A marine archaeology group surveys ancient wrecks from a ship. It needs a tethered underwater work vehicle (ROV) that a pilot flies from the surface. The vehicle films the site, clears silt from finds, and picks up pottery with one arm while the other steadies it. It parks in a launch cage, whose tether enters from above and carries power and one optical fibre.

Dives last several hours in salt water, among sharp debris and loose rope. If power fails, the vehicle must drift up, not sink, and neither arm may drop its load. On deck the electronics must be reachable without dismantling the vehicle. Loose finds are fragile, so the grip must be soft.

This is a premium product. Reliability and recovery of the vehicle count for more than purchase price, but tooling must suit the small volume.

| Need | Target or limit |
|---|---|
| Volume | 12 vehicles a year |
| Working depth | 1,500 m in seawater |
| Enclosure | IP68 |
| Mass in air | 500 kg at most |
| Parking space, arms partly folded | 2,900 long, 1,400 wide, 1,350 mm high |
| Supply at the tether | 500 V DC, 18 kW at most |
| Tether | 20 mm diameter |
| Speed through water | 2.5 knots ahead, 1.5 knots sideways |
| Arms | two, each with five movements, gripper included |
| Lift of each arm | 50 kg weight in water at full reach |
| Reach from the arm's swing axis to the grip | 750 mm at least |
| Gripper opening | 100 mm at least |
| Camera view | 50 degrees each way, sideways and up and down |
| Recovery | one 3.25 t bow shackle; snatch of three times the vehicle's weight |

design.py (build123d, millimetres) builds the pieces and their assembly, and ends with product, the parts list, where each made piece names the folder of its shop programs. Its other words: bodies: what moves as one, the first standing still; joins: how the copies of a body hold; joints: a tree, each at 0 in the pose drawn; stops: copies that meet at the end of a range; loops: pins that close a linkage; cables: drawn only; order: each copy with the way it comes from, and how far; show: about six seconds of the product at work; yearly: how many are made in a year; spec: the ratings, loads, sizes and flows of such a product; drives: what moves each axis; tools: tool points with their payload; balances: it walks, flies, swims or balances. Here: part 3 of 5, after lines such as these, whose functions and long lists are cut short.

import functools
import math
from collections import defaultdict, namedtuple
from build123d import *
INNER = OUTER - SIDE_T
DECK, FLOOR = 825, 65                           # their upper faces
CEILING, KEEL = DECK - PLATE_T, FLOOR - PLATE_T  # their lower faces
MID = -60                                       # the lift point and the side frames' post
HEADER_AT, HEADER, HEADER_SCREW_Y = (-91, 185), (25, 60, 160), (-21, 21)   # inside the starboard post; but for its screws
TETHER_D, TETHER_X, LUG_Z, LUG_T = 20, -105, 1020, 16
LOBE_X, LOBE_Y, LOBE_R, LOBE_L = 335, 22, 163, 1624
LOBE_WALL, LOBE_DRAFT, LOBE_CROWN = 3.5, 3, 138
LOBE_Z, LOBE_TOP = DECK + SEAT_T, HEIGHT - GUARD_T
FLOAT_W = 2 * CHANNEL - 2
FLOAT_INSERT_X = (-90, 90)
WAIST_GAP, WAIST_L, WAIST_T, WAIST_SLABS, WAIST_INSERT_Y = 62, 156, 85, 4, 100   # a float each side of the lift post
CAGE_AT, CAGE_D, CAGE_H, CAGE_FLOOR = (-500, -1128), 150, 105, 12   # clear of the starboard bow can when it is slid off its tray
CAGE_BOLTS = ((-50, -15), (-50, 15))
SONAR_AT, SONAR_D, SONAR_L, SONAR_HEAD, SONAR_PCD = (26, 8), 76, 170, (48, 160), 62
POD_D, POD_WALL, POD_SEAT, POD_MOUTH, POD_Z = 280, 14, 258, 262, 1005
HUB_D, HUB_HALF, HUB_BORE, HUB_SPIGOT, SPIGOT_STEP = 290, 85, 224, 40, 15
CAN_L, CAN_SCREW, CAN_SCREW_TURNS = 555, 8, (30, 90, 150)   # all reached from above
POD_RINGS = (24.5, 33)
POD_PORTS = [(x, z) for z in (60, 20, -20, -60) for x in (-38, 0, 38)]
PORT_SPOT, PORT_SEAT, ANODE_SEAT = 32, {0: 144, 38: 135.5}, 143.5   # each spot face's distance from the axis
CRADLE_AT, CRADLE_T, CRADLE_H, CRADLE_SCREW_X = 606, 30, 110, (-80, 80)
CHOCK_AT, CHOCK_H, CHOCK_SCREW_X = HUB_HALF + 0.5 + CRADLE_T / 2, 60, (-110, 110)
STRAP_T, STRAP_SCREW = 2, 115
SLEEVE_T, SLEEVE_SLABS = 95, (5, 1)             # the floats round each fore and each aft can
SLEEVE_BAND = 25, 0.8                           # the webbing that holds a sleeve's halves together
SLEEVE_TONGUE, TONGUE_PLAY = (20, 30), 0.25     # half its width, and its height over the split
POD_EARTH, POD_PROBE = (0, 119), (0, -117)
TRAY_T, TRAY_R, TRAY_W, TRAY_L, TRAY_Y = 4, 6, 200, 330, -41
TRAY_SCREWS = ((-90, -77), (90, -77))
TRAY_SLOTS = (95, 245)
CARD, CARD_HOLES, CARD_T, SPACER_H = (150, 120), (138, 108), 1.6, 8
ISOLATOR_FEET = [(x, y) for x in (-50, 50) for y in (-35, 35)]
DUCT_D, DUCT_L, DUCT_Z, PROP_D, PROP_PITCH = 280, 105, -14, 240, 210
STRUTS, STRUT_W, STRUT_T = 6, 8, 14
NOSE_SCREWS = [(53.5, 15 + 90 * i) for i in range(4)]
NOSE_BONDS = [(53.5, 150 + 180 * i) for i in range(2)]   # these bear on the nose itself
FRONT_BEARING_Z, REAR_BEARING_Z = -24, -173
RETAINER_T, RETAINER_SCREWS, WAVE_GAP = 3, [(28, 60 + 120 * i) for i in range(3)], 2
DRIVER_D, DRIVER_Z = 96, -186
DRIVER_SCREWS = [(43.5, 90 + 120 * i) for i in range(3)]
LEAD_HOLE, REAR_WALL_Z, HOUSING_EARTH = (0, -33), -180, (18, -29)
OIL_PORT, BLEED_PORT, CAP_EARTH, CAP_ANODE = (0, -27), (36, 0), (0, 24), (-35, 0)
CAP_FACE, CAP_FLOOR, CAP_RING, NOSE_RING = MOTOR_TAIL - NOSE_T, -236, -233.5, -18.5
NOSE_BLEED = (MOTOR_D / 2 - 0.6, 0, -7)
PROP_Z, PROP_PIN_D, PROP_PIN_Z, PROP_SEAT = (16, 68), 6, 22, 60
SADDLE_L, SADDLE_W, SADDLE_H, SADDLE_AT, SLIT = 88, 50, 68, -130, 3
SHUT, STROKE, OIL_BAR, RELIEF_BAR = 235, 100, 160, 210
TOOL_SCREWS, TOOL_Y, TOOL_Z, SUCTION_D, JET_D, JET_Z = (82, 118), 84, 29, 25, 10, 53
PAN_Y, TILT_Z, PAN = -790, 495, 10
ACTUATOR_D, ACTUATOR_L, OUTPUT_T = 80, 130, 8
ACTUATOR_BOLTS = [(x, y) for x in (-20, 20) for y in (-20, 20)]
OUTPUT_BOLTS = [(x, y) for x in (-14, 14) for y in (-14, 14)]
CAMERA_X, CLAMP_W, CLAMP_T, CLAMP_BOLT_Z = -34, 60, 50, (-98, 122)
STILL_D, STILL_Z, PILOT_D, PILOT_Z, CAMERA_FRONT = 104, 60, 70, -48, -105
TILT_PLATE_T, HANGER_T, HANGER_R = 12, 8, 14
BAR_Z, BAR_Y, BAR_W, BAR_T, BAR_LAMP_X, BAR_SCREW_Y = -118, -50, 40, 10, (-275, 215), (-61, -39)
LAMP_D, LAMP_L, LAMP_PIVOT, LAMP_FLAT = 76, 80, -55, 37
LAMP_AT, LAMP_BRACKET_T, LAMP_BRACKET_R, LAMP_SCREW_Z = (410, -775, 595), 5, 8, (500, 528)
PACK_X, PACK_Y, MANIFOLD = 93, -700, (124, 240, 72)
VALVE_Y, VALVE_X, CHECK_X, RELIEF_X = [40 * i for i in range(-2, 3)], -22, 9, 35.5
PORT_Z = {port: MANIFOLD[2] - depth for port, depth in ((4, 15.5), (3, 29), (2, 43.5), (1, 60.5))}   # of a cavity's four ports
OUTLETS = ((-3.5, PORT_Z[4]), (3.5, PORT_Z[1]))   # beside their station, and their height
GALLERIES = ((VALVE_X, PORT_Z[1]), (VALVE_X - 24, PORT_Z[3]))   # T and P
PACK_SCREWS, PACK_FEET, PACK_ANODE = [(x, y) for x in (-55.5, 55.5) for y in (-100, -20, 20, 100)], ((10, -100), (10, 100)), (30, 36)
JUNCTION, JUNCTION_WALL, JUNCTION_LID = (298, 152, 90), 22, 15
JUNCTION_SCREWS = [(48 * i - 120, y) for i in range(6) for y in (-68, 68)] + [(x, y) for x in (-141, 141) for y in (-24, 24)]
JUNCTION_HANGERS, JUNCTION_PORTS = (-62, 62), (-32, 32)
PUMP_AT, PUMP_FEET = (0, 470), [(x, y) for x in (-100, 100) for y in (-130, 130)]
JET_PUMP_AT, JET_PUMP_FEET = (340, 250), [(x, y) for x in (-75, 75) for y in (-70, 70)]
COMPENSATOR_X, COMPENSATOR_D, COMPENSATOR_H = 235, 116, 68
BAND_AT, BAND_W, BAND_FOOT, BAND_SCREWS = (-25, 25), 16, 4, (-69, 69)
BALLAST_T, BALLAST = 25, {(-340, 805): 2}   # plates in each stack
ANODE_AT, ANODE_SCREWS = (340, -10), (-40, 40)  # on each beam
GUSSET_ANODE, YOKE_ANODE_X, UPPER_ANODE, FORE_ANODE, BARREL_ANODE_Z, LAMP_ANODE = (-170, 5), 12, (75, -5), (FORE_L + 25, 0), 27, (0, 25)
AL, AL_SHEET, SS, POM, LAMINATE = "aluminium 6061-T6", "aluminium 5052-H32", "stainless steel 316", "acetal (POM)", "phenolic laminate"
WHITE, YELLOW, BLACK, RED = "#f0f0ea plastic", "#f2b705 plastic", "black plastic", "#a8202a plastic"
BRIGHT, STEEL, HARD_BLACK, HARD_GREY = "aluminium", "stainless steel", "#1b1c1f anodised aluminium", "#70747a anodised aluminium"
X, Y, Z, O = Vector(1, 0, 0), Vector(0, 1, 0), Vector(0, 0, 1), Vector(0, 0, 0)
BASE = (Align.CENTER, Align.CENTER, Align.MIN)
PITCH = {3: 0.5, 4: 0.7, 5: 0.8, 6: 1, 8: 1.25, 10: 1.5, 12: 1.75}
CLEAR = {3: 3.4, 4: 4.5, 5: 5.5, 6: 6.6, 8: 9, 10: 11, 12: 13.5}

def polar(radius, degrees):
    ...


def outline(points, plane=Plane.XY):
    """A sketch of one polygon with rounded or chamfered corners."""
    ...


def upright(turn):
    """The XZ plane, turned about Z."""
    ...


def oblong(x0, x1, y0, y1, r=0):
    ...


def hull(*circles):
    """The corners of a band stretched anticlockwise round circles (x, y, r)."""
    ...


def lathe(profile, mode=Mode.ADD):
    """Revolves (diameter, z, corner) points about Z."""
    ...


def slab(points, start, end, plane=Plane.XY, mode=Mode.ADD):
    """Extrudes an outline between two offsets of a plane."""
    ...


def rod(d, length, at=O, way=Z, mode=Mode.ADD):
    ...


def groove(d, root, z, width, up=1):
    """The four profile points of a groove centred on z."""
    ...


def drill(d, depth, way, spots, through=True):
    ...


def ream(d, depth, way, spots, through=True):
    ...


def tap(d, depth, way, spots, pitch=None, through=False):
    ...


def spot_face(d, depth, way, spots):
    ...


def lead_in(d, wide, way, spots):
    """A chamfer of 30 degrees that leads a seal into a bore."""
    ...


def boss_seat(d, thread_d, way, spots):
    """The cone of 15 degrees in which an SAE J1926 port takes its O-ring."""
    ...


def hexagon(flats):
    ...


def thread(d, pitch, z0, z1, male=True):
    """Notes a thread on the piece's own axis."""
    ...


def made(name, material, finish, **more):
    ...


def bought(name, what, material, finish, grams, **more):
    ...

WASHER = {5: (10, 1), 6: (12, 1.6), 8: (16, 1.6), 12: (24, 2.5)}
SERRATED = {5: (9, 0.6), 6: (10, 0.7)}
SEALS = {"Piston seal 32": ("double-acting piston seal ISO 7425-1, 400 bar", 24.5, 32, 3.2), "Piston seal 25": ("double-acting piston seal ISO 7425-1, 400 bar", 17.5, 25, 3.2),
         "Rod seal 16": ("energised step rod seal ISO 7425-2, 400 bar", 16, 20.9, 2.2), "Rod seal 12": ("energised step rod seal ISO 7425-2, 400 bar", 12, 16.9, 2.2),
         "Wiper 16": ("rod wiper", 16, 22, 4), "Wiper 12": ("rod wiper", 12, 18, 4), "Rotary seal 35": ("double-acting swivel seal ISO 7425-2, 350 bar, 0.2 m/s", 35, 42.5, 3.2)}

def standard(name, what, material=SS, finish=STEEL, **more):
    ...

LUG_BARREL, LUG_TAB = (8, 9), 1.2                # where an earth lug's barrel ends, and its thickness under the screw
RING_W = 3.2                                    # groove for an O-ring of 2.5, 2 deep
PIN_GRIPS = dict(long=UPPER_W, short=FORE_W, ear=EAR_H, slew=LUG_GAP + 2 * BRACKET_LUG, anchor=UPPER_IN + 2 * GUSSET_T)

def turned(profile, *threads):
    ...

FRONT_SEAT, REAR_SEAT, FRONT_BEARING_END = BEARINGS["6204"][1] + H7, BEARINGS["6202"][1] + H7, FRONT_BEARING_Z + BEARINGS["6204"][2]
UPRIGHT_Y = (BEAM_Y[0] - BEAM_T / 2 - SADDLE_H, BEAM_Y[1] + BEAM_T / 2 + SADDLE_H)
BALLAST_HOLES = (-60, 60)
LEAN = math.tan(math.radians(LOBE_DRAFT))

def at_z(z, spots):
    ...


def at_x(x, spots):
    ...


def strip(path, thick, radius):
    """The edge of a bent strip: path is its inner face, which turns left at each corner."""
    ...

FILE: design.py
@made("Waist float", "foam", "#f2b705 paint")
def make_waist_float():
    """One slab of the stack between the lift post, at the origin, and a vertical thruster's duct."""
    with BuildPart() as part:
        slab(oblong(-FLOAT_W / 2, FLOAT_W / 2, WAIST_GAP, WAIST_GAP + WAIST_L, 6), 0, WAIST_T)
        rod(DUCT_D + 14, WAIST_T, (0, UPRIGHT_Y[1] - MID, 0), mode=Mode.SUBTRACT)
        drill(20, WAIST_T, -Z, [(x, WAIST_INSERT_Y, WAIST_T) for x in FLOAT_INSERT_X])
    return part.part


def sleeve_outline(out=0):
    """The sleeve that fills the fairing round a can, in the pod's x and y, drawn so far out."""
    low, high, foot = DECK + 1 - POD_Z - out, LOBE_TOP - 17 - POD_Z + out, LOBE_R - LOBE_WALL - 2 + out
    top = foot - (high - low) * LEAN
    return [(-foot, low, 12 + out), (foot, low, 12 + out), (top, high, LOBE_CROWN - 10 + out), (-top, high, LOBE_CROWN - 10 + out)]


def half_sleeve(*cuts):
    """One slab of a sleeve without what lies in the cuts (y0, y1, z0, z1)."""
    with BuildPart() as part:
        slab(sleeve_outline(), -SLEEVE_T / 2, SLEEVE_T / 2)
        for y0, y1, z0, z1 in cuts:
            slab(oblong(-POD_D, POD_D, y0, y1), z0, z1, mode=Mode.SUBTRACT)
        Cylinder(POD_D / 2 + 0.25, SLEEVE_T, mode=Mode.SUBTRACT)
    return part.part


@made("Pod float", "foam", "#d9d2bd plastic")
def make_pod_float():
    """The lower half: chocks and cradle keep it, and the can slides out over it. A tongue on each side keeps the upper half in place."""
    (wide, high), end = SLEEVE_TONGUE, SLEEVE_T / 2
    return half_sleeve((high, POD_D, -end, end), (0, high, -end, -wide), (0, high, wide, end))


@made("Pod float lid", "foam", "#d9d2bd plastic")
def make_pod_float_lid():
    """The upper half: it lifts off, so that the tray can be reached from above."""
    (wide, high), end = SLEEVE_TONGUE, SLEEVE_T / 2
    return half_sleeve((-POD_D, 0, -end, end), (0, high + TONGUE_PLAY, -wide - TONGUE_PLAY, wide + TONGUE_PLAY))


@bought("Float band", "nylon webbing band 25 x 0.8 with a flat cam buckle", "PA6", BLACK, 30, flexible=True)
def make_float_band():
    """Glued under a sleeve's lower half, and buckled on top of the upper one."""
    wide, thick = SLEEVE_BAND
    high = sleeve_outline()[2][1]
    with BuildPart() as part:
        slab(sleeve_outline(thick), -wide / 2, wide / 2)
        slab(oblong(-15, 15, high, high + thick + 3), -wide / 2, wide / 2)
        slab(sleeve_outline(), -wide / 2, wide / 2, mode=Mode.SUBTRACT)
    return part.part


@bought("Strop cleat", "horn cleat 60, with a bonded base", "PA6", WHITE, 20)
def make_strop_cleat():
    with BuildPart() as part:
        slab(oblong(-16, 16, -30, 22, 10), 0, 3)
        slab([(-12, 3), (12, 3), (12, 30, 4), (44, 32, 2), (44, 38, 2), (-22, 38, 4), (-12, 28)], -7, 7, Plane.YZ)
    return part.part


@bought("Float insert", "bonded insert M8, 20 x 40", SS, STEEL, 80)
def make_float_insert():
    return turned([(8, 0), (19.8, 0), (19.8, 40, -1), (0, 40), (0, 34), (8, 34)], (8, 1.25, 0, 34, False))


@bought("Float washer", "mudguard washer 8.4 x 50 x 2, A4", SS, STEEL, 30)
def make_float_washer():
    return turned([(8.4, 0), (50, 0), (50, 2), (8.4, 2)])


# ================================================================ sonar, sensors, trim
SONAR_BOLTS = [polar(SONAR_PCD / 2, 60 + 120 * i) for i in range(3)]


@made("Sonar cage", "PA12", WHITE)
def make_sonar_cage():
    with BuildPart() as part:
        lathe([(0, 0), (CAGE_D, 0, -1), (CAGE_D, CAGE_H, 2), (CAGE_D - 14, CAGE_H, 2), (CAGE_D - 14, CAGE_FLOOR), (0, CAGE_FLOOR)])
        for turn, half in ((30, 46), (120, 30), (210, 46), (300, 46)):
            slab(oblong(-half, half, 38, CAGE_H - 12, 8), 30, CAGE_D, upright(turn), Mode.SUBTRACT)
        rod(SONAR_HEAD[0] + 1, CAGE_FLOOR, SONAR_AT, mode=Mode.SUBTRACT)
        drill(CLEAR[5], CAGE_FLOOR, Z, [(SONAR_AT[0] + x, SONAR_AT[1] + y, 0) for x, y in SONAR_BOLTS])
        drill(CLEAR[6], CAGE_FLOOR, Z, at_z(0, CAGE_BOLTS))
    return part.part


@bought("Sonar", "scanning avoidance sonar 675 kHz, 24 V 5 W, 4000 m, with its plug", AL, HARD_BLACK, 1600)
def make_sonar():
    d, high = SONAR_HEAD
    with BuildPart() as part:
        lathe([(0, -SONAR_L - 45), (13, -SONAR_L - 45), (24, -SONAR_L - 28), (24, -SONAR_L), (SONAR_D, -SONAR_L, -4), (SONAR_D, 0), (d, 0), (d, high, 4), (0, high)])
        tap(5, 12, -Z, at_z(0, SONAR_BOLTS))
    return part.part


@bought("Compass", "compass and rate gyro in a sealed can, 24 V 2 W, 3000 m, with its plug", AL, HARD_BLACK, 800)
def make_compass():
    with BuildPart() as part:
        lathe([(0, 0), (70, 0), (70, 80, -3), (22, 80), (22, 105), (13, 120), (0, 120)])
        slab(hull((-45, 0, 10), (0, -5, 31), (45, 0, 10), (0, 5, 31)), 0, 8)
        drill(CLEAR[6], 8, Z, [(-45, 0, 0), (45, 0, 0)])
    return part.part


@bought("Depth sensor", "digital pressure sensor 160 bar, RS-485, resolution 0.002 %, 24 V 0.2 W, M16x1.5, with its O-ring", SS, STEEL, 120)
def make_depth_sensor():
    return turned([(0, -12), (16, -12, -1), (16, 0), (26, 0), (26, 30, -2), (6, 30), (6, 26), (0, 26)], (16, 1.5, 0, -12))


@bought("Ballast", "lead trim weight 200 x 100 x 25", "lead", "#5c6066 paint", 5600)
def make_ballast():
    with BuildPart() as part:
        slab(oblong(-100, 100, -50, 50, 10), 0, BALLAST_T)
        drill(10, BALLAST_T, Z, [(x, 0, 0) for x in BALLAST_HOLES])
    return part.part


@bought("Anode", "zinc anode 120 x 35 x 18", "zinc", "zinc", 480)
def make_anode():
    with BuildPart() as part:
        slab(oblong(-60, 60, -17.5, 17.5, 12), 0, 18)
        drill(CLEAR[8], 18, Z, [(x, 0, 0) for x in ANODE_SCREWS])
    return part.part


# ================================================================ pods: z along the axis, y up
POD_BORE, SPIGOT_D, STEP_D, SPIGOT_END = POD_D - 2 * POD_WALL, POD_SEAT - 0.1, POD_MOUTH - 0.1, HUB_HALF + HUB_SPIGOT
# Hub and dome have the same spigot. Its screws stand on a step that is larger than the O-rings, so the can's holes never touch them.
SPIGOT = [(STEP_D, 0), (STEP_D, SPIGOT_STEP, -0.5), (SPIGOT_D, SPIGOT_STEP), *[p for z in POD_RINGS for p in groove(SPIGOT_D, POD_SEAT - 5.6, z, 4.8)], (SPIGOT_D, HUB_SPIGOT, -1)]
CAN_MOUTH = [(POD_BORE, HUB_SPIGOT + 2), (POD_SEAT, HUB_SPIGOT + 2), (POD_SEAT, SPIGOT_STEP + 5), (POD_MOUTH, SPIGOT_STEP + 0.5), (POD_MOUTH, 0, -0.5), (POD_D, 0, -0.5)]


def mirrored(profile, about=0):
    """Profile points from the other side of a plane, in the opposite order."""
    return [(d, 2 * about - z, *rest) for d, z, *rest in profile[::-1]]


HUB_END = [(HUB_D, HUB_HALF, -0.5), *[(d, HUB_HALF + z, *rest) for d, z, *rest in SPIGOT], (HUB_BORE, SPIGOT_END, -1)]
POD_HUB = HUB_END + mirrored(HUB_END)
POD_TUBE = CAN_MOUTH + mirrored(CAN_MOUTH, CAN_L / 2)
DOME_BORE, DOME_WALL, DOME_RIM, DOME_FLOOR, DOME_TOP = 232, 8, 10, 126, 136


def crown(r, top, start, end):
    """Profile points of a sphere's arc between two latitudes, which ends in a flat at top."""
    centre, half = top - r * math.sin(math.radians(end)), (end - start) / 2
    x, z = polar(r / math.cos(math.radians(half)), start + half)
    return [(2 * x, centre + z, r), (2 * polar(r, end)[0], top)]


DOME_R = DOME_BORE / 2 + DOME_WALL
POD_DOME = [(DOME_BORE, -HUB_SPIGOT, -1), *mirrored(SPIGOT), (POD_D, 0, -0.5), (POD_D, DOME_RIM), *crown(DOME_R, DOME_TOP, 25, 82), (16, DOME_TOP), (16, DOME_FLOOR),
            *crown(DOME_BORE / 2, DOME_FLOOR, 0, 78)[::-1]]
TRAY_HOLES = [(x * CARD_HOLES[0] / 2, z + dz * CARD_HOLES[1] / 2) for z in TRAY_SLOTS for x in (-1, 1) for dz in (-1, 1)]
TRAY_MIDDLE = sum(TRAY_SLOTS) / 2
CARD_CORNERS = [(x * CARD_HOLES[0] / 2, y * CARD_HOLES[1] / 2) for x in (-1, 1) for y in (-1, 1)]
LONG_CARD, LONG_CARD_HOLES = (CARD[1] + TRAY_SLOTS[1] - TRAY_SLOTS[0], CARD[0]), [(z - TRAY_MIDDLE, x) for x, z in TRAY_HOLES]


def can_screws(d, z):
    """Where each lies on a diameter, and the way that it faces."""
    return [(Vector(*polar(d / 2, turn), z), Vector(polar(1, turn))) for turn in CAN_SCREW_TURNS]

def port_seat(x, z):
    return Vector(x, -PORT_SEAT[abs(x)], z)


@made("Pod hub", AL, HARD_BLACK)
def make_pod_hub():
    """Each port has a spot face of its own, so the wall between them keeps its thickness: at 151 bar it bears 110 MPa there, and 220 at a hole's edge."""
    with BuildPart() as part:
        lathe(POD_HUB)
        for x, z in POD_PORTS:
            spot_face(PORT_SPOT, HUB_D / 2 - PORT_SEAT[abs(x)], Y, [(x, -HUB_D / 2, z)])
            tap(16, 36, Y, [port_seat(x, z)], pitch=1.5, through=True)
        spot_face(34, HUB_D / 2 - ANODE_SEAT, -Y, [(0, HUB_D / 2, 0)])
        tap(8, 10, -Y, [(0, ANODE_SEAT, 0)])
        tap(4, 10, -Z, [(*POD_EARTH, SPIGOT_END)])
        for end in (-1, 1):
            tap(5, 12, -end * Z, at_z(end * SPIGOT_END, TRAY_SCREWS))
            tap(4, 10, -end * Z, [(*POD_PROBE, end * SPIGOT_END)])
            for at, way in can_screws(STEP_D, end * (HUB_HALF + CAN_SCREW)):
                tap(6, 8.5, -way, [at])
    return part.part


@made("Pod tube", AL, HARD_BLACK)
def make_pod_tube():
    """It is round within 0.2, works at 151 bar and is proved at 190; even with lobes of 0.5 it collapses only at 244."""
    with BuildPart() as part:
        lathe(POD_TUBE)
        for z in (CAN_SCREW, CAN_L - CAN_SCREW):
            for at, way in can_screws(POD_D, z):
                drill(CLEAR[6], POD_WALL, -way, [at])
    return part.part


@made("Pod dome", AL, HARD_BLACK)
def make_pod_dome():
    with BuildPart() as part:
        lathe(POD_DOME)
        thread(16, 1.5, DOME_TOP, DOME_FLOOR, male=False)
        for at, way in can_screws(STEP_D, -CAN_SCREW):
            tap(6, 8.5, -way, [at])
    return part.part


@bought("Vent valve", "pressure relief and vacuum test valve M16x1.5, opens at 0.3 bar inside, 300 bar outside, with its O-ring and cap", AL, HARD_GREY, 25)
def make_vent_valve():
    with BuildPart() as part:
        slab([polar(12.5, 60 * i) for i in range(6)], 0, 6)
        lathe([(0, -10), (16, -10, -1), (16, 6), (19, 6), (19, 13, -1), (0, 13)])
        thread(16, 1.5, 0, -10)
    return part.part


@bought("Leak probe", "water leak probe with two gold contacts", "PA6", "grey plastic", 3)
def make_leak_probe():
    with BuildPart() as part:
        slab(oblong(-9, 9, -7, 6, 2), 0, 4)
        drill(CLEAR[4], 4, Z, [O])
        for x in (-6, 6):
            rod(1.5, 8, (x, -5.5, 4))
    return part.part


TRAY_PATH = [(TRAY_Y - 49, TRAY_T), (TRAY_Y - TRAY_T, TRAY_T), (TRAY_Y - TRAY_T, TRAY_L)]


@made("Pod tray", AL_SHEET, BRIGHT)
def make_pod_tray():
    half, low = TRAY_W / 2, TRAY_PATH[0][0]
    with BuildPart() as part:
        slab(strip(TRAY_PATH, TRAY_T, TRAY_R), -half, half, Plane.YZ)
        slab([(-half, 0), (-half, -75), (14 - half, low), (half - 14, low), (half, -75), (half, 0)], 0, TRAY_L, mode=Mode.INTERSECT)
        drill(CLEAR[5], TRAY_T, Z, at_z(0, TRAY_SCREWS))
        tap(3, TRAY_T, -Y, [(x, TRAY_Y, z) for x, z in TRAY_HOLES] + [(x, TRAY_Y, TRAY_MIDDLE + z) for x, z in ISOLATOR_FEET], through=True)
    return part.part


@made("Pod cradle", "PP", WHITE)
def make_pod_cradle():
    half, low = POD_D / 2, DECK - POD_Z
    with BuildPart() as part:
        slab(oblong(-half, half, low, low + CRADLE_H, 3), -CRADLE_T / 2, CRADLE_T / 2)
        Cylinder(half, CRADLE_T, mode=Mode.SUBTRACT)
        tap(8, 28, Y, [(x, low, 0) for x in CRADLE_SCREW_X])
        for side in (-1, 1):
            tap(6, 24, -side * X, [(side * half, -STRAP_SCREW, 0)])
    return part.part


@made("Pod chock", "PP", WHITE)
def make_pod_chock():
    """Carries a can's inner end, and stops the hub's shoulder or a float."""
    half, low = POD_D / 2, DECK - POD_Z
    with BuildPart() as part:
        slab(oblong(-half, half, low, low + CHOCK_H, 3), -CRADLE_T / 2, CRADLE_T / 2)
        Cylinder(half, CRADLE_T, mode=Mode.SUBTRACT)
        drill(CLEAR[6], CHOCK_H, Y, [(x, low, 0) for x in CHOCK_SCREW_X])
    return part.part


STRAP_PATH = [(POD_D / 2, -STRAP_SCREW - 15), (POD_D / 2, POD_D / 2), (-POD_D / 2, POD_D / 2), (-POD_D / 2, -STRAP_SCREW - 15)]


@made("Pod strap", SS, "black paint")
def make_pod_strap():
    """Powder-coated, so that no bare steel lies on the can."""
    with BuildPart() as part:
        slab(strip(STRAP_PATH, STRAP_T, POD_D / 2), -CRADLE_T / 2, CRADLE_T / 2)
        for side in (-1, 1):
            drill(CLEAR[6], STRAP_T, side * X, [(side * POD_D / 2, -STRAP_SCREW, 0)])
    return part.part


def card(size=CARD, screws=CARD_CORNERS):
    with BuildPart() as part:
        slab(oblong(-size[0] / 2, size[0] / 2, -size[1] / 2, size[1] / 2), 0, CARD_T)
        drill(3.2, CARD_T, Z, at_z(0, screws))
    return part.part


@made("Fuse board", "FR4", "green")
def make_fuse_board():
    return card(LONG_CARD, LONG_CARD_HOLES)


@made("Control board", "FR4", "green")
def make_control_board():
    return card()


@made("Output board", "FR4", "green")
def make_output_board():
    return card()


def spacer():
    with BuildPart() as part:
        slab([polar(3.2, 60 * i) for i in range(6)], 0, SPACER_H)
        rod(3, 5, way=-Z)
        thread(3, 0.5, 0, -5)
        tap(3, 6, -Z, [(0, 0, SPACER_H)])
    return part.part


@bought("Board spacer", "hexagon spacer M3 x 8, male and female", "brass C360", "nickel", 2)
def make_board_spacer():
    return spacer()


@bought("Insulating spacer", "insulating hexagon spacer M3 x 8, male and female", "PA6-GF30 V0", BLACK, 0.3)
def make_insulating_spacer():
    return spacer()


def module(feet, high):
    """A bought box on a flange."""
    x, y = feet[-1]
    with BuildPart() as part:
        slab(oblong(-x - 6, x + 6, -y - 6, y + 6, 4), 0, 3)
        slab(oblong(8 - x, x - 8, -y, y, 4), 3, high)
        drill(CLEAR[3], 3, Z, at_z(0, feet))
    return part.part


@bought("Converter", "DC converter 500 V to 48 V 12 A, 24 V 6 A and a separate 24 V 2 A, 800 W, reinforced insulation 4 kV between input and each output, conduction cooled", AL, BRIGHT, 1900)
def make_converter():
    return module(CARD_CORNERS, 55)


@bought("Bus isolator", "RS-485 star hub, one port to six, each terminated, biased and isolated 5 kV, 24 V 3 W", "PC V0", "grey plastic", 220)
def make_bus_isolator():
    return module(ISOLATOR_FEET, 28)


@bought("Multiplexer", "fibre multiplexer, 4 video, 4 serial, Ethernet, 24 V 8 W", AL, "#2f4f8f paint", 450)
def make_multiplexer():
    return module(CARD_CORNERS, 45)


# ================================================================ junction box: z from its base toward the lid
JUNCTION_FLOOR, JUNCTION_PORT_Z, TERMINAL_AT, SWITCH_AT = 15, 56, 50, -58
JUNCTION_BLEED, JUNCTION_EARTH, SWITCH_SCREWS = (-TETHER_X, 38), (-20, 15), ((0, -24), (0, 24))
JUNCTION_OIL, JUNCTION_PROBE, PILLAR_L = (0, -JUNCTION[1] / 2, 45), (-92, -20), 60
LID_CORD, LID_GROOVE, LID_GROOVE_AT = 3.5, (4.8, 2.7), 5.5   # width and depth; its middle from the room's wall


def junction_room(out=0):
    x, y = [size / 2 - JUNCTION_WALL + out for size in JUNCTION[:2]]
    return oblong(-x, x, -y, y, 14 + out)


def lid_groove(room, top):
    """For an O-ring round room(), which gives the outline so far out from the groove's middle."""
    width, depth = LID_GROOVE
    slab(room(width / 2), top - depth, top, mode=Mode.SUBTRACT)
    slab(room(-width / 2), top - depth, top)


@made("Junction box", AL, HARD_BLACK)
def make_junction_box():
    long, wide, high = JUNCTION
    with BuildPart() as part:
        slab(oblong(-long / 2, long / 2, -wide / 2, wide / 2, 9), 0, high)
        lid_groove(lambda out: junction_room(LID_GROOVE_AT + out), high)
        slab(junction_room(), JUNCTION_FLOOR, high, mode=Mode.SUBTRACT)
        tap(6, 16, -Z, at_z(high, JUNCTION_SCREWS))
        tap(4, 10, -Z, at_z(JUNCTION_FLOOR, [(TERMINAL_AT + dx, 0) for dx in (-45, 45)] + [(SWITCH_AT, y) for _, y in SWITCH_SCREWS] + [JUNCTION_EARTH, JUNCTION_PROBE]))
        tap(8, 15, Z, [(0, y, 0) for y in JUNCTION_HANGERS])
        tap(32, JUNCTION_FLOOR, Z, [(TETHER_X, 0, 0)], pitch=1.5, through=True)
        for side in (-1, 1):
            tap(16, JUNCTION_WALL, -side * X, [(side * long / 2, y, JUNCTION_PORT_Z) for y in JUNCTION_PORTS], pitch=1.5, through=True)
        tap(20, JUNCTION_WALL, Y, [JUNCTION_OIL], pitch=1.5, through=True)
        tap(10, JUNCTION_FLOOR, Z, [(*JUNCTION_BLEED, 0)], pitch=1, through=True)
    return part.part


@made("Junction lid", "acrylic", "clear")
def make_junction_lid():
    """Seats on the box, with a screw every 48: at 0.7 bar it lifts 0.01 between them, against the O-ring's squeeze of 0.8."""
    long, wide, _ = JUNCTION
    with BuildPart() as part:
        slab(oblong(-long / 2, long / 2, -wide / 2, wide / 2, 9), 0, JUNCTION_LID)
        drill(CLEAR[6], JUNCTION_LID, Z, at_z(0, JUNCTION_SCREWS))
    return part.part


def laid_o_ring(points):
    path = outline(points).outer_wire()
    with BuildPart() as part:
        with BuildSketch(Plane(path @ 0, z_dir=path % 0)):
            Circle(LID_CORD / 2)
        sweep(path=path)
    return part.part


@bought("Lid O-ring", "O-ring 230 x 3.5, NBR 70", "rubber NBR", "black rubber", 9)
def make_lid_o_ring():
    return laid_o_ring(junction_room(LID_GROOVE_AT))


@bought("Box compensator", "spring and diaphragm oil compensator 0.2 l, 0.7 bar, M20x1.5, with its O-ring and a level switch wired through the spigot", POM, BLACK, 450)
def make_box_compensator():
    return turned([(8, -14), (20, -14, -1), (20, 0), (70, 0, -3), (70, 22), (80, 22, -1), (80, 36, -1), (70, 36), (70, 100, -3), (0, 100), (0, 10), (8, 10)], (20, 1.5, 0, -14))


@bought("Probe pillar", "insulating hexagon spacer M4 x 60, male and female", "PA6-GF30 V0", BLACK, 4)
def make_probe_pillar():
    """Holds the water probe just over the lid, where water gathers under the oil."""
    with BuildPart() as part:
        slab(hexagon(8), 0, PILLAR_L)
        rod(4, 8, way=-Z)
        thread(4, 0.7, 0, -8)
        tap(4, 10, -Z, [(0, 0, PILLAR_L)])
    return part.part


@bought("Pump switch", "solid-state DC relay, two channels of 1000 V 10 A with soft start and freewheel diodes, inputs 48 V isolated 4 kV, potted for 300 bar", "PBT-GF30 V0", BLACK, 110)
def make_pump_switch():
    with BuildPart() as part:
        slab(oblong(-23, 23, -30, 30, 3), 0, 5)
        slab(oblong(-23, 23, -18, 18), 5, 26)
        drill(CLEAR[4], 5, Z, at_z(0, SWITCH_SCREWS))
    return part.part


@bought("Terminal block", "terminal block, 8 ways, 800 V 57 A, with an earth way, two 10 A fuse ways and a fibre splice holder", "PA6 V0", "grey plastic", 180)
def make_terminal_block():
    with BuildPart() as part:
        slab(oblong(-52, 52, -20, 20, 3), 0, 5)
        slab(oblong(-38, 38, -20, 20), 5, 36)
        drill(CLEAR[4], 5, Z, [(-45, 0, 0), (45, 0, 0)])
    return part.part


@bought("Tether gland", "cable gland M32x1.5 for 20 mm, oil-tight", SS, STEEL, 190)
def make_tether_gland():
    with BuildPart() as part:
        slab([polar(23, 60 * i) for i in range(6)], 0, 28)
        lathe([(0, -14), (32, -14, -1), (32, 28), (38, 28), (30, 36), (0, 36)])
        rod(TETHER_D + 0.4, 50, (0, 0, -14), mode=Mode.SUBTRACT)
        thread(32, 1.5, 0, -14)
    return part.part


# ================================================================ hydraulics and jet
PACK_ROOM, PACK_WALL, PACK_FLANGE, PACK_ROOF, PACK_GROOVE_AT = (84, 200, 108), 7, 14, 10, 4.5
PACK_PLUG_Z, PACK_OIL_Z, RESTRICTOR_X = 88, 40, 31
COIL_D, COIL_Z = 36, ((8, 48), (50, 90))
# The four-way cavity SAE-08 (VC08-4): its thread 3/4-16 UNF, the mouth of its O-ring boss, and each step's diameter and depth
CAVITY_THREAD, CAVITY_BOSS, CAVITY = (19.05, 25.4 / 16), 20.6, ((17.5, 19), (15.88, 33.3), (14.29, 47.6), (12.7, 66))
SLANT = Vector(1, 0, -1).normalized()           # the link from a valve's port 4 to its check's port 3 is drilled through the valve's open mouth


def pack_room(out=0):
    x, y = [size / 2 + out for size in PACK_ROOM[:2]]
    return oblong(-x, x, -y, y, 12 + out)


def cavities(tops):
    tap(CAVITY_THREAD[0], 12.5, -Z, tops, pitch=CAVITY_THREAD[1])
    boss_seat(CAVITY_BOSS, CAVITY_THREAD[0], -Z, tops)
    spot_face(*CAVITY[0], -Z, tops)
    for (_, step), (d, depth) in zip(CAVITY, CAVITY[1:]):
        ream(d, depth - 0.5, -Z, tops, through=False)
        lead_in(d, 0.5, -Z, [Vector(top) - Z * step for top in tops])


@made("Valve manifold", AL, HARD_BLACK)
def make_valve_manifold():
    """At each station P feeds the valve's port 3 through a flow regulator, and T runs through its nose. Its ports 4 and 2 lead to the check's 3 and 2.
    The check's 4 and 1 leave by +x, each through a restrictor's seat and past a relief valve that stands under the cover."""
    wide, long, high = MANIFOLD
    feeds, links = [[(-wide / 2, y, PORT_Z[port]) for y in VALVE_Y] for port in (3, 2)]
    with BuildPart() as part:
        slab(oblong(-wide / 2, wide / 2, -long / 2, long / 2, 6), 0, high)
        lid_groove(lambda out: pack_room(PACK_GROOVE_AT + out), high)
        cavities([(x, y, high) for x in (VALVE_X, CHECK_X) for y in VALVE_Y])
        tap(10, 9, X, feeds + links, pitch=1)
        spot_face(8, 22, X, feeds)
        ream(6, wide / 2 + VALVE_X - 4, X, feeds)
        drill(5.5, wide / 2 + CHECK_X - 6, X, links)
        drill(4, 29.5, SLANT, [Vector(VALVE_X + CAVITY[0][0] / 2, y, PORT_Z[4]) - SLANT * 4 for y in VALVE_Y])
        for dy, z in OUTLETS:
            mouths, seats = [[(x, y + dy, z) for y in VALVE_Y] for x in (wide / 2, RESTRICTOR_X)]
            reliefs = [(RELIEF_X, y + 2 * dy, high) for y in VALVE_Y]
            tap(10, 9, -X, mouths, pitch=1)
            spot_face(9, wide / 2 - RESTRICTOR_X, -X, mouths)
            tap(8, 9.5, -X, seats, pitch=1)
            drill(5, RESTRICTOR_X - CHECK_X - 2, -X, seats)
            tap(8, 8, -Z, reliefs, pitch=1)
            spot_face(5.5, high - z, -Z, reliefs)
        drill(9, long, Y, [(x, -long / 2, z) for x, z in GALLERIES])
        for end in (-1, 1):
            tap(10, 9, -end * Y, [(x, end * long / 2, z) for x, z in GALLERIES], pitch=1)
        tap(5, 12, -Z, at_z(high, PACK_SCREWS))
        tap(8, 16, Z, at_z(0, PACK_FEET))
        tap(8, 10, -Y, [(PACK_ANODE[0], long / 2, PACK_ANODE[1])])
    return part.part


@made("Valve cover", POM, BLACK)
def make_valve_cover():
    """Full of oil. Its lead and its hose enter the end wall at +y, and it is bled through the roof."""
    (wide, long, _), (room_w, room_l, room_h) = MANIFOLD, PACK_ROOM
    half, end_wall = room_w / 2 + PACK_WALL, (long - room_l) / 2
    with BuildPart() as part:
        slab(oblong(-wide / 2, wide / 2, -long / 2, long / 2, 6), 0, PACK_FLANGE)
        slab(oblong(-half, half, -long / 2, long / 2, 9), PACK_FLANGE, room_h + PACK_ROOF)
        slab(pack_room(), 0, room_h, mode=Mode.SUBTRACT)
        drill(CLEAR[5], PACK_FLANGE, Z, at_z(0, PACK_SCREWS))
        tap(16, end_wall, -Y, [(0, long / 2, PACK_PLUG_Z)], pitch=1.5, through=True)
        tap(10, end_wall, -Y, [(0, long / 2, PACK_OIL_Z)], pitch=1, through=True)
        tap(10, PACK_ROOF, -Z, [(0, 0, room_h + PACK_ROOF)], pitch=1, through=True)
    return part.part


@bought("Cover O-ring", "O-ring 180 x 3.5, NBR 70", "rubber NBR", "black rubber", 7)
def make_cover_o_ring():
    return laid_o_ring(pack_room(PACK_GROOVE_AT))


def cartridge(head):
    """An SAE-08 four-way cartridge up to the top of its 7/8 inch hexagon; its head's O-ring is drawn as squeezed in the boss."""
    d, pitch = CAVITY_THREAD
    lands = [point for (bore, _), neck, z in zip(CAVITY[:0:-1], (10, 11.5, 13), (-49, -35, -20)) for point in ((bore - 0.05, z - 4.5, -0.5), (bore - 0.05, z), (neck, z), (neck, z + 9.5))]
    lathe([(0, -53.5), *lands, (d, -10.5, -1), (d, -2.9), (CAVITY_BOSS - 0.05, 0), (0, 0)])
    slab(hexagon(22.2), 0, head)
    thread(d, pitch, -3, -10.5)


@bought("Solenoid valve", "4/3 cartridge valve SAE-08, 3/4-16 UNF, work ports open to tank in the centre, with its seals, 207 bar, two size 08 coils 48 V 0.3 A", "mild steel S235", "zinc steel", 400)
def make_solenoid_valve():
    with BuildPart() as part:
        cartridge(7)
        lathe([(0, 7), (13, 7), *[point for low, high in COIL_Z for point in ((13, low), (COIL_D, low, -1), (COIL_D, high, -1), (13, high))][:-1], (20, COIL_Z[1][1]), (20, 104, -1), (0, 104)])
    return part.part


@bought("Pilot check", "dual pilot-operated check cartridge SAE-08, 3/4-16 UNF, pilot ratio 3, with its seals, 240 bar", "mild steel S235", "zinc steel", 100)
def make_pilot_check():
    with BuildPart() as part:
        cartridge(10)
    return part.part


@bought("Restrictor", "screw-in one-way restrictor M8x1, 0.45 orifice outward and free flow inward, with its screen, 250 bar", SS, STEEL, 3)
def make_restrictor():
    """Meters what leaves a cylinder: at 25 mm/s it holds back 140 bar on the piston's side and 80 on the rod's."""
    return turned([(3, -8), (8, -8, -0.6), (8, 0), (8.8, 0), (8.8, 1.6), (3, 1.6)], (8, 1, 0, -8))


@bought("Flow regulator", "screw-in pressure-compensated flow regulator M10x1, adjustable 0.1 to 2 l/min, 250 bar, with its seals and lock nut", SS, STEEL, 20)
def make_flow_regulator():
    return turned([(0, -30), (5.95, -30, -0.5), (5.95, -23), (4, -23), (4, -7), (10, -7, -0.6), (10, 0), (14, 0), (14, 7, -0.6), (6, 7), (6, 14), (0, 14)], (10, 1, 0, -7))


@bought("Relief valve", f"screw-in relief valve M8x1 with make-up check, set to {RELIEF_BAR} bar, 8 l/min, vented through its head", SS, STEEL, 14)
def make_relief_valve():
    return turned([(0, -6), (8, -6, -0.6), (8, 0), (11, 0), (11, 24, -0.6), (4, 24), (4, 18), (0, 18)], (8, 1, 0, -6))


@bought("Gallery plug", "hexagon socket plug M10x1 with its seal", SS, STEEL, 6)
def make_gallery_plug():
    return turned([(0, -6), (10, -6, -0.6), (10, 0), (14, 0), (14, 3, -0.6), (5, 3), (5, -2), (0, -2)], (10, 1, 0, -6))


PUMP_AXIS, PUMP_PORTS, JET_AXIS = 98, [(x, z) for x in (-35, 35) for z in (-30, 0)], 95
EDUCTOR_AT, JET_OUTLET, DIVERTER_PLUG, SPOIL_D = (120, JET_AXIS), (95, JET_AXIS + 55), (70, -125, JET_AXIS + 110), 36


def foot_plate(feet):
    x, y = feet[-1]
    slab(oblong(-x - 15, x + 15, -y - 15, y + 15, 10), 0, 10)
    drill(CLEAR[8], 10, Z, at_z(0, feet))


@bought("Hydraulic pack", "subsea hydraulic power pack, brushless 500 V 2.2 kW, pressure-compensated pump 160 bar 7 l/min, with tank, filter, relief valve and plug", AL, HARD_BLACK, 19000)
def make_hydraulic_pack():
    with BuildPart() as part:
        foot_plate(PUMP_FEET)
        rod(170, 190, (0, -200, PUMP_AXIS), Y)
        rod(140, 210, (0, -10, PUMP_AXIS), Y)
        for y in (-110, 110):
            slab(oblong(-50, 50, y - 20, y + 20), 10, 60)
        rod(22, 110, (0, 60, PUMP_AXIS))
        tap(10, 9, Y, [(x, -200, PUMP_AXIS + z) for x, z in PUMP_PORTS], pitch=1)
        tap(10, 9, Y, [(0, -200, PUMP_AXIS + 55)], pitch=1)
    return part.part


@bought("Jet pump", "subsea jetting and dredging unit: water pump, brushless 500 V 1.5 kW, 4 bar 120 l/min, with strainer, 48 V 0.3 A diverter valve, eductor and plugs", AL, HARD_BLACK, 12500)
def make_jet_pump():
    """The pump draws clean water through the strainer. The diverter sends it to the lance, or to the eductor's nozzle,
    which draws about 90 l/min through the suction tube and throws both aft through the spoil hose. No spoil passes the pump."""
    (x, z), (jet_x, jet_z), (plug_x, plug_y, plug_z) = EDUCTOR_AT, JET_OUTLET, DIVERTER_PLUG
    with BuildPart() as part:
        foot_plate(JET_PUMP_FEET)
        rod(116, 250, (0, -95, JET_AXIS), Y)
        rod(160, 65, (0, -160, JET_AXIS), Y)
        slab(oblong(-40, 40, -60, 60), 10, 60)
        rod(22, 95, (0, 100, JET_AXIS))
        rod(80, 60, (0, -220, JET_AXIS), Y)
        rod(72, 75, (0, -216, JET_AXIS), Y, Mode.SUBTRACT)
        for k in range(6):
            for turn in (0, 90):
                add(Pos(0, 8 * k - 208, JET_AXIS) * Rot(0, turn, 0) * Box(90, 3, 40, mode=Mode.PRIVATE), mode=Mode.SUBTRACT)
        slab(oblong(50, x + 10, z, jet_z + 20, 6), 100, 155, Plane.XZ)
        rod(36, plug_z - jet_z - 15, (plug_x, plug_y, jet_z + 15))
        rod(48, 220, (x, -160, z), Y)
        for d, start, end, at in ((SUCTION_D, -200, -160, EDUCTOR_AT), (SPOIL_D, 60, 100, EDUCTOR_AT), (JET_D, -200, -155, JET_OUTLET)):
            rod(d, end - start, (at[0], start, at[1]), Y)
        rod(SUCTION_D - 4, 300, (x, -200, z), Y, Mode.SUBTRACT)
        rod(SPOIL_D - 4, 120, (x, -20, z), Y, Mode.SUBTRACT)
        rod(JET_D - 3, 70, (jet_x, -200, jet_z), Y, Mode.SUBTRACT)
    return part.part


COMPENSATOR_L, COMPENSATOR_PORTS, LEVEL_PLUG = 250, [polar(32, 90 * i) for i in range(3)], polar(32, 270)


@bought("Compensator", "spring and diaphragm oil compensator 1.5 l, 0.7 bar, with a level switch and its plug", POM, BLACK, 2600)
def make_compensator():
    half = COMPENSATOR_L / 2
    with BuildPart() as part:
        lathe([(0, -half), (COMPENSATOR_D, -half, -5), (COMPENSATOR_D, half - 34), (134, half - 34, -2), (134, half - 14, -2), (COMPENSATOR_D, half - 14), (COMPENSATOR_D, half, -5), (0, half)])
        rod(12, 18, (*LEVEL_PLUG, half))
        with Locations((0, 0, half)), PolarLocations(47, 8, 22.5):
            Cylinder(3.5, 3, align=BASE)
        tap(10, 9, -Z, at_z(half, COMPENSATOR_PORTS), pitch=1)
    return part.part


@bought("Band clamp", "T-bolt band clamp 116 x 16 on a foot", SS, STEEL, 170)
def make_band_clamp():
    r, half, reach = COMPENSATOR_D / 2, BAND_W / 2, BAND_SCREWS[1] + 9
    with BuildPart() as part:
        Cylinder(r + 1, BAND_W)
        slab(oblong(-reach, reach, -COMPENSATOR_H, BAND_FOOT - COMPENSATOR_H), -half, half)
        for side in (-1, 1):
            slab(oblong(side * 40, side * 43, -COMPENSATOR_H, -38), -half, half)
            rod(10, BAND_W, (side * 14, r + 3.5, -half))
        rod(5, 50, (-18, r + 4.5, 0), X)
        Cylinder(r, BAND_W, mode=Mode.SUBTRACT)
        drill(CLEAR[6], BAND_FOOT, Y, [(x, -COMPENSATOR_H, 0) for x in BAND_SCREWS])
    return part.part


HEADER_OUTLETS, HEADER_GALLERY, CHECK_L = [24 * (i - 2.5) for i in range(6)], 10.5, 32


@made("Oil header", POM, BLACK)
def make_oil_header():
    """Shares the port compensator's oil among the six thrusters; x from the side frame."""
    thick, wide, high = HEADER
    with BuildPart() as part:
        slab(oblong(0, thick, -wide / 2, wide / 2), -high / 2, high / 2)
        drill(8, high, Z, [(HEADER_GALLERY, 0, -high / 2)])
        for end in (-1, 1):
            tap(10, 8, -end * Z, [(HEADER_GALLERY, 0, end * high / 2)], pitch=1)
        tap(10, 8, -X, [(thick, 0, z) for z in HEADER_OUTLETS], pitch=1)
        drill(5, thick - HEADER_GALLERY, -X, [(thick, 0, z) for z in HEADER_OUTLETS], through=False)
        tap(6, thick, X, [(0, y, 0) for y in HEADER_SCREW_Y], through=True)
    return part.part


@bought("Oil check valve", "hose fitting M10x1 with a check valve, 0.05 bar outward, and a return valve set to 0.2 bar, with its seal", SS, STEEL, 28)
def make_oil_check_valve():
    """Warm oil can go back, but the sea, which is 0.7 bar under the header, can't."""
    with BuildPart() as part:
        slab(hexagon(14), 0, CHECK_L - 12)
        lathe([(0, -6), (10, -6, -0.6), (10, 0), (9, 0), (9, CHECK_L), (0, CHECK_L)])
        rod(4, CHECK_L + 6, (0, 0, -6), mode=Mode.SUBTRACT)
        thread(10, 1, 0, -6)
    return part.part


# ================================================================ lamps: z toward the light, from the body's face
LAMP_BODY = [(16, -LAMP_L), (LAMP_D, -LAMP_L, -4), *groove(LAMP_D, 64, -36, 4), *groove(LAMP_D, 64, -27, 4), (LAMP_D, -16), (67.6, -16), (67.6, -13), (70, -13), (70, 0, -1), (60.2, 0, -0.5),
             *groove(60.2, 64, -5, RING_W, -1), (60.2, -10), (46, -10), (46, -28), (8, -28), (8, -62), (16, -62)]
LAMP_BEZEL = [(70, -14), (80, -14, -1), (80, 9, -2), (56, 9), (50, 6), (50, 4), (70.6, 4), (70.6, 0.5), (70, 0.5)]
LED_SCREWS = ((-17, 0), (17, 0))


@made("Lamp body", AL, HARD_BLACK)
def make_lamp_body():
    with BuildPart() as part:
        lathe(LAMP_BODY)
        thread(70, 1.5, 0, -13)
        thread(16, 1.5, -LAMP_L, -LAMP_L + 14, male=False)
        slab(oblong(-20, 20, -LAMP_D / 2, -LAMP_FLAT), -LAMP_L, -16, mode=Mode.SUBTRACT)
        tap(8, 18, Y, [(0, -LAMP_FLAT, LAMP_PIVOT)])
        tap(3, 8, -Z, at_z(-28, LED_SCREWS))
        tap(5, 8, Z, [(*LAMP_ANODE, -LAMP_L)])
    return part.part


@made("Lamp bezel", AL, BRIGHT)
def make_lamp_bezel():
    return turned(LAMP_BEZEL, (70, 1.5, -14, 0.5, False))


@bought("Lamp window", "sapphire pressure window 60 x 14", "glass", "clear", 158)
def make_lamp_window():
    return turned([(0, -10), (60, -10, -0.8), (60, 4, -0.5), (0, 4)])


@bought("LED module", "white LED lamp module 48 V 75 W with driver, thermal cut-back and optic", AL, "white", 35)
def make_led_module():
    with BuildPart() as part:
        lathe([(0, -28), (44, -28), (44, -25), (22, -25), (22, -13, 9), (0, -13)])
        drill(CLEAR[3], 3, Z, at_z(-28, LED_SCREWS))
    return part.part


LAMP_SHELF = LAMP_AT[2] - LAMP_FLAT - LAMP_BRACKET_T
LAMP_BRACKET_PATH = [(-LAMP_BRACKET_T, LAMP_SCREW_Z[0] - 15), (-LAMP_BRACKET_T, LAMP_SHELF), (LAMP_AT[0] - INNER - 22, LAMP_SHELF)]


@made("Lamp bracket", SS, STEEL)
def make_lamp_bracket():
    with BuildPart() as part:
        slab(strip(LAMP_BRACKET_PATH, LAMP_BRACKET_T, LAMP_BRACKET_R), -22, 22, Plane.XZ)
        drill(CLEAR[8], LAMP_BRACKET_T, -X, [(0, 0, z) for z in LAMP_SCREW_Z])
        drill(CLEAR[8], LAMP_BRACKET_T, Z, [(LAMP_AT[0] - INNER, 0, LAMP_SHELF)])
    return part.part


# ================================================================ camera head: origin where pan and tilt axes cross
ROTATOR = "oil-filled rotary actuator 24 V 25 W, self-locking worm gearbox 20 N m, potentiometer, end stops, 3000 m"
TILT_PLATE_X = CAMERA_X + CLAMP_W
HANGER_X = TILT_PLATE_X + TILT_PLATE_T + OUTPUT_T + ACTUATOR_L
HANGER_Z = CEILING - ACTUATOR_L - OUTPUT_T - TILT_Z
HANGER_PATH = [(HANGER_X, -ACTUATOR_D / 2), (HANGER_X, HANGER_Z - HANGER_T), (-30, HANGER_Z - HANGER_T)]
ROTATOR_PLUG = ACTUATOR_L - 14


@bought("Rotator case", ROTATOR, AL, HARD_BLACK, 1350)
def make_rotator_case():
    with BuildPart() as part:
        lathe([(0, 0), (ACTUATOR_D, 0, -2), *groove(ACTUATOR_D, ACTUATOR_D - 2, 20, 1.5), *groove(ACTUATOR_D, ACTUATOR_D - 2, 100, 1.5), (ACTUATOR_D, ACTUATOR_L - 0.5, -2),
               (25.1, ACTUATOR_L - 0.5), (25.1, ACTUATOR_L - 50), (0, ACTUATOR_L - 50)])
        rod(20, 45, (0, 30, ROTATOR_PLUG), Y)
        tap(6, 14, Z, at_z(0, ACTUATOR_BOLTS))
    return part.part


@bought("Rotator output", ROTATOR, SS, STEEL, 300)
def make_rotator_output():
    with BuildPart() as part:
        lathe([(0, ACTUATOR_L - 50), (25, ACTUATOR_L - 50), (25, ACTUATOR_L), (56, ACTUATOR_L), (56, ACTUATOR_L + OUTPUT_T, -0.5), (0, ACTUATOR_L + OUTPUT_T)])
        tap(5, OUTPUT_T, -Z, at_z(ACTUATOR_L + OUTPUT_T, OUTPUT_BOLTS), through=True)
    return part.part


@made("Tilt hanger", AL_SHEET, HARD_BLACK)
def make_tilt_hanger():
    half = ACTUATOR_D / 2
    with BuildPart() as part:
        slab(strip(HANGER_PATH, HANGER_T, HANGER_R), -half, half, Plane.XZ)
        slab([(-half, 200), (-half, -half, half), (half, -half, half), (half, 200)], -50, 200, Plane.YZ, Mode.INTERSECT)
        drill(CLEAR[5], HANGER_T, -Z, at_z(HANGER_Z, OUTPUT_BOLTS))
        drill(CLEAR[6], HANGER_T, X, at_x(HANGER_X, ACTUATOR_BOLTS))
    return part.part


@made("Tilt plate", AL, HARD_BLACK)
def make_tilt_plate():
    top = CLAMP_BOLT_Z[1] + 12
    with BuildPart() as part:
        slab([(BAR_Y - BAR_W / 2, BAR_Z), (30, BAR_Z, 10), (30, top, 15), (-30, top, 15), (-30, -30, 30), (BAR_Y - BAR_W / 2, BAR_Z + 35, 15)], 0, TILT_PLATE_T, Plane.YZ)
        spot_face(9.5, 6, X, at_x(0, OUTPUT_BOLTS))
        drill(CLEAR[5], TILT_PLATE_T, X, at_x(0, OUTPUT_BOLTS))
        tap(8, TILT_PLATE_T, X, [(0, 0, z) for z in CLAMP_BOLT_Z], through=True)
        tap(6, 18, Z, [(TILT_PLATE_T / 2, y, BAR_Z) for y in BAR_SCREW_Y])
    return part.part


@made("Camera clamp", POM, BLACK)
def make_camera_clamp():
    with BuildPart() as part:
        slab(oblong(-CLAMP_W, CLAMP_W, CLAMP_BOLT_Z[0] - 12, CLAMP_BOLT_Z[1] + 12, 3), -CLAMP_T / 2, CLAMP_T / 2, Plane.XZ)
        for d, z in ((STILL_D, STILL_Z), (PILOT_D, PILOT_Z)):
            rod(d + 0.1, CLAMP_T, (0, -CLAMP_T / 2, z), Y, Mode.SUBTRACT)
            slab(oblong(-SLIT / 2, SLIT / 2, z, math.copysign(150, z)), -CLAMP_T / 2, CLAMP_T / 2, Plane.XZ, Mode.SUBTRACT)
        drill(CLEAR[8], 2 * CLAMP_W, -X, [(CLAMP_W, 0, z) for z in CLAMP_BOLT_Z])
    return part.part


@made("Lamp bar", AL, HARD_BLACK)
def make_lamp_bar():
    with BuildPart() as part:
        slab(oblong(BAR_LAMP_X[0] - 20, BAR_LAMP_X[1] + 20, -BAR_W / 2, BAR_W / 2), -BAR_T, 0)
        drill(CLEAR[8], BAR_T, -Z, [(x, 0, 0) for x in BAR_LAMP_X])
        drill(CLEAR[6], BAR_T, -Z, [(TILT_PLATE_X + TILT_PLATE_T / 2, y - BAR_Y, 0) for y in BAR_SCREW_Y])
    return part.part


STILL_L, PILOT_L = 180, 170


def camera(d, length):
    """A can with a port behind a bezel at z = 0, and a plug behind."""
    return turned([(0, -length - 35), (13, -length - 35), (22, -length - 20), (22, -length), (d, -length, -4), *groove(d, d - 2, -18, 1.5), (d, 0, -2), (d - 18, 0), (d - 24, -5), (0.4 * d, -5),
                   (0.36 * d, -8), (0, -8)])


@bought("Still camera", "subsea digital still camera 24 V 10 W, 3000 m, with its plug", AL, "#303236 anodised aluminium", 2400)
def make_still_camera():
    return camera(STILL_D, STILL_L)


@bought("Pilot camera", "subsea colour zoom camera 24 V 5 W, 3000 m, with its plug", AL, "#303236 anodised aluminium", 1100)
def make_pilot_camera():
    return camera(PILOT_D, PILOT_L)


# ================================================================ putting it together
places, bodies = defaultdict(list), defaultdict(list, frame=[])
joins, joints, loops, stops, drives, tools, frames = [], [], [], [], [], [], {}


def facing(at, way, x=None):
    return Plane(Vector(at), x_dir=x, z_dir=way).location

class Bench:
    """Pieces that are put together in one place: their frame, their body and the order of the work."""

    def __init__(self, at=Location(), body="frame", steps=None):
        self.at, self.body, self.steps = at, body, [] if steps is None else steps

    def on(self, at=Location(), body=None):
        """The same work, seen from another frame or body."""
        return Bench(self.at * at, body or self.body, self.steps)

    def aside(self, at=Location(), body=None):
        """A group that is built apart and brought in by take."""
        return Bench(self.at * at, body or self.body)

    def point(self, *at):
        return tuple((self.at * Pos(*at)).position)

    def local(self, point):
        return (self.at.inverse() * Pos(point)).position

    def way(self, way):
        return tuple(Vector(self.point(way)) - self.at.position)

    def place(self, name, at=Location(), body=None):
        places[name].append(self.at * at)
        bodies[body or self.body].append(copy := f"{name}-{len(places[name])}")
        return copy

    def step(self, copies, way, travel):
        self.steps.append({"put": copies, "from": self.way(way), "travel": travel} if self.steps else {"put": copies})

    def put(self, name, *spots, way=Z, travel=400, body=None, join=None):
        copies = [self.place(name, at, body) for at in spots or [Location()]]
        self.step(copies, way, travel)
        joins.extend([copy, *join] for copy in copies if join)
        return copies[0]

    def take(self, group, way=Z, travel=600):
        name = f"{group.steps[0].get('group') or group.steps[0]['put'][0]} set".replace("-", " ").lower()
        self.steps.append({"group": name, "steps": group.steps})
        if len(self.steps) == 1:
            self.steps.append({"put": ["@" + name]})
        else:
            self.step(["@" + name], way, travel)

    def screws(self, d, length, way, spots, kind="cap", beyond=15):
        """Heads bear at spots and face way."""
        name = f"{kind.capitalize()} screw M{d}x{length}"
        if kind in ("washer", "bond"):
            head, washer, sizes = ("socket", "washer", WASHER) if kind == "washer" else ("button", "serrated washer", SERRATED)
            standard(name, f"{head} screw M{d}x{length} with captive {washer}, A4", threads=[{"male": True, "d": d, "pitch": PITCH[d], "from": (0, 0, 0), "to": (0, 0, sizes[d][1] - length)}])
        else:
            standard(name, f"{dict(cap='ISO4762', button='ISO7380', set='ISO4026', hex='ISO4017')[kind]} M{d}x{length}")
        return self.put(name, *[facing(spot, way) for spot in spots], way=way, travel=length + beyond)

    def earth(self, at, beyond=15):
        """An earth lug under a screw of its own."""
        self.put("Earth lug", Pos(at), travel=beyond)
        self.screws(4, 8, Z, [Vector(at) + Z * LUG_TAB], beyond=beyond)

    def nuts(self, d, way, spots, travel=30):
        return self.put(standard(f"Lock nut M{d}", f"ISO7040 M{d}"), *[facing(spot, way) for spot in spots], way=way, travel=travel)

    def dowels(self, d, length, way, spots, into, beyond=10):
        """Pressed in until they lie evenly about spots."""
        name = standard(f"Dowel {d}x{length}", f"ISO2338 {d}x{length}")
        return self.put(name, *[facing(Vector(spot) - way * length / 2, way) for spot in spots], way=way, travel=length + beyond, join=(into, "press"))

    def o_rings(self, bore, cord, *heights, way=Z, travel=60):
        name = standard(f"O-ring {bore}x{cord}", f"ORING {bore}x{cord}", "rubber NBR", "black rubber")
        self.put(name, *[Pos(0, 0, z) for z in heights], way=way, travel=travel)

    def seals(self, name, *heights, way=Z, travel=60):
        what, bore, outside, wide = SEALS[name]
        self.put(standard(name, f"{what}, {bore} x {outside} x {wide}", "TPU", "#2f7fc0 plastic"), *[Pos(0, 0, z) for z in heights], way=way, travel=travel)

    def anode(self, kind, at, way):
        self.put(f"{kind} anode", facing(at, way), way=way, travel=12)

    def bearing(self, size, z, turning, fixed, way):
        """Returns the inner and the outer ring."""
        rings = []
        for outer, body in ((False, turning), (True, fixed)):
            name = f"Bearing {size} {'outer' if outer else 'inner'} ring"
            rings.append(self.place(standard(name, f"BEARING {size}", "stainless steel 420"), Pos(0, 0, z), body))
        self.step(rings, way, 160)
        return rings

    def pin(self, kind, at, way):
        """A pin about the point at, from way, and its clips."""
        head = facing(Vector(at) + way * PIN_GRIPS[kind] / 2, way)
        self.put(f"{kind.capitalize()} pin", head, way=way, travel=PIN_GRIPS[kind] + 15)
        clips = [Pos(0, 0, -PIN_GRIPS[kind] - 1.6)] + [Pos(0, 0, 0.3)] * (kind == "slew")
        self.on(head).put(standard("Pin clip", "DIN6799 12"), *clips, way=-X, travel=22)

    def joint(self, name, kind, on, moves, at=O, axis=Z, **more):
        joints.append({"name": name, "type": kind, "on": on, "moves": moves, "at": self.point(at), "axis": self.way(axis), **more})


@functools.cache
def make_set_screw(d, length):
    with BuildPart() as part:
        lathe([(0, -length), (d, -length, -0.6), (d, 0), (0, 0)])
        slab([polar(0.29 * d, 60 * i) for i in range(6)], -3, 0, mode=Mode.SUBTRACT)
    return part.part


def thruster(bench, name, hand):
    """A whole thruster, as a group in the bench's frame. Nose and cap are put on with their bleed holes uppermost."""
    unit, spin = bench.aside(), f"{name} rotor"
    upward = Rot(0, 0, 180 * (bench.way(X)[2] < -0.5))
    housing = unit.put("Thruster housing")
    stator = unit.put("Thruster stator", travel=160, join=(housing, "glue"))
    unit.put("Wave spring", Pos(0, 0, REAR_BEARING_Z - WAVE_GAP - 0.1), travel=180)
    core = unit.aside(body=spin)
    shaft = core.put("Thruster shaft")
    front = core.bearing("6204", FRONT_BEARING_Z, spin, "frame", Z)
    core.put("Shaft circlip", Pos(0, 0, FRONT_BEARING_END + 0.05), travel=110)
    core.put("Seal sleeve", travel=110, join=(shaft, "glue"))
    nose, back = core.aside(upward, "frame"), core.on(upward, "frame")
    nose.put("Thruster nose")
    nose.o_rings(94, 2.5, NOSE_RING, way=-Z)
    nose.put("Bleed screw", facing(NOSE_BLEED, X), way=X, travel=12)
    nose.put("Shaft seal", Pos(0, 0, -4), travel=30)
    nose.put("Seal ring", travel=30)
    core.take(nose, Z, 130)
    back.put("Bearing retainer", Pos(0, 0, FRONT_BEARING_Z - RETAINER_T), way=-Z, travel=160)
    back.screws(4, 10, -Z, [(*polar(*screw), FRONT_BEARING_Z - RETAINER_T) for screw in RETAINER_SCREWS], "hex")
    rotor = core.put("Thruster rotor", way=-Z, travel=150, join=(shaft, "glue"))
    rear = core.bearing("6202", REAR_BEARING_Z, spin, "frame", -Z)
    joins.extend([rings[0], shaft, "press"] for rings in (front, rear))
    unit.take(core, Z, 200)
    unit.screws(5, 20, Z, [(*polar(*screw), 0) for screw in NOSE_BONDS], "bond")
    unit.put("Duct", travel=120)
    unit.screws(5, 35, Z, [(*polar(*screw), STRUT_T) for screw in NOSE_SCREWS], "washer")
    turning = unit.on(body=spin)
    turning.dowels(PROP_PIN_D, 40, X, [(0, 0, PROP_PIN_Z)], shaft)
    turning.put(f"{hand} propeller", travel=120)
    turning.put(standard("Propeller washer", "ISO7089 M12"), Pos(0, 0, PROP_Z[1]), travel=40)
    turning.nuts(12, Z, [(0, 0, PROP_Z[1] + 2.5)])
    unit.on(facing((*HOUSING_EARTH, REAR_WALL_Z), -Z, -X)).earth(O, 65)
    unit.put("Insulating spacer", *[facing((*polar(*screw), DRIVER_Z), -Z) for screw in DRIVER_SCREWS], way=-Z, travel=80)
    unit.put("Thruster drive board", Pos(0, 0, DRIVER_Z - SPACER_H) * Rot(0, 180, 0), way=-Z, travel=80)
    unit.screws(3, 6, -Z, [(*polar(*screw), DRIVER_Z - SPACER_H - CARD_T) for screw in DRIVER_SCREWS])
    cap = unit.aside(upward)
    cap.put("Thruster cap")
    cap.o_rings(94, 2.5, CAP_RING)
    cap.put("Power connector", facing((0, 0, CAP_FACE), -Z), way=-Z, travel=30)
    cap.put("Hose nipple", facing((*OIL_PORT, CAP_FACE), -Z), way=-Z, travel=20)
    cap.put("Gallery plug", facing((*BLEED_PORT, CAP_FACE), -Z), way=-Z, travel=20)
    cap.earth((*CAP_EARTH, CAP_FLOOR), 25)
    unit.take(cap, -Z, 60)
    unit.screws(5, 20, -Z, [(*polar(*screw), CAP_FACE) for screw in NOSE_SCREWS])
    unit.on(upward).anode("Disc", (*CAP_ANODE, CAP_FACE), -Z)
    unit.joint(name, "hinge", "frame", spin)
    drives.append({"joint": name, "by": [stator, rotor], "rated": 14, "peak": 28, "speed": 8400})
    frames.update({name: unit, f"{name} cap": cap})
    return unit, housing
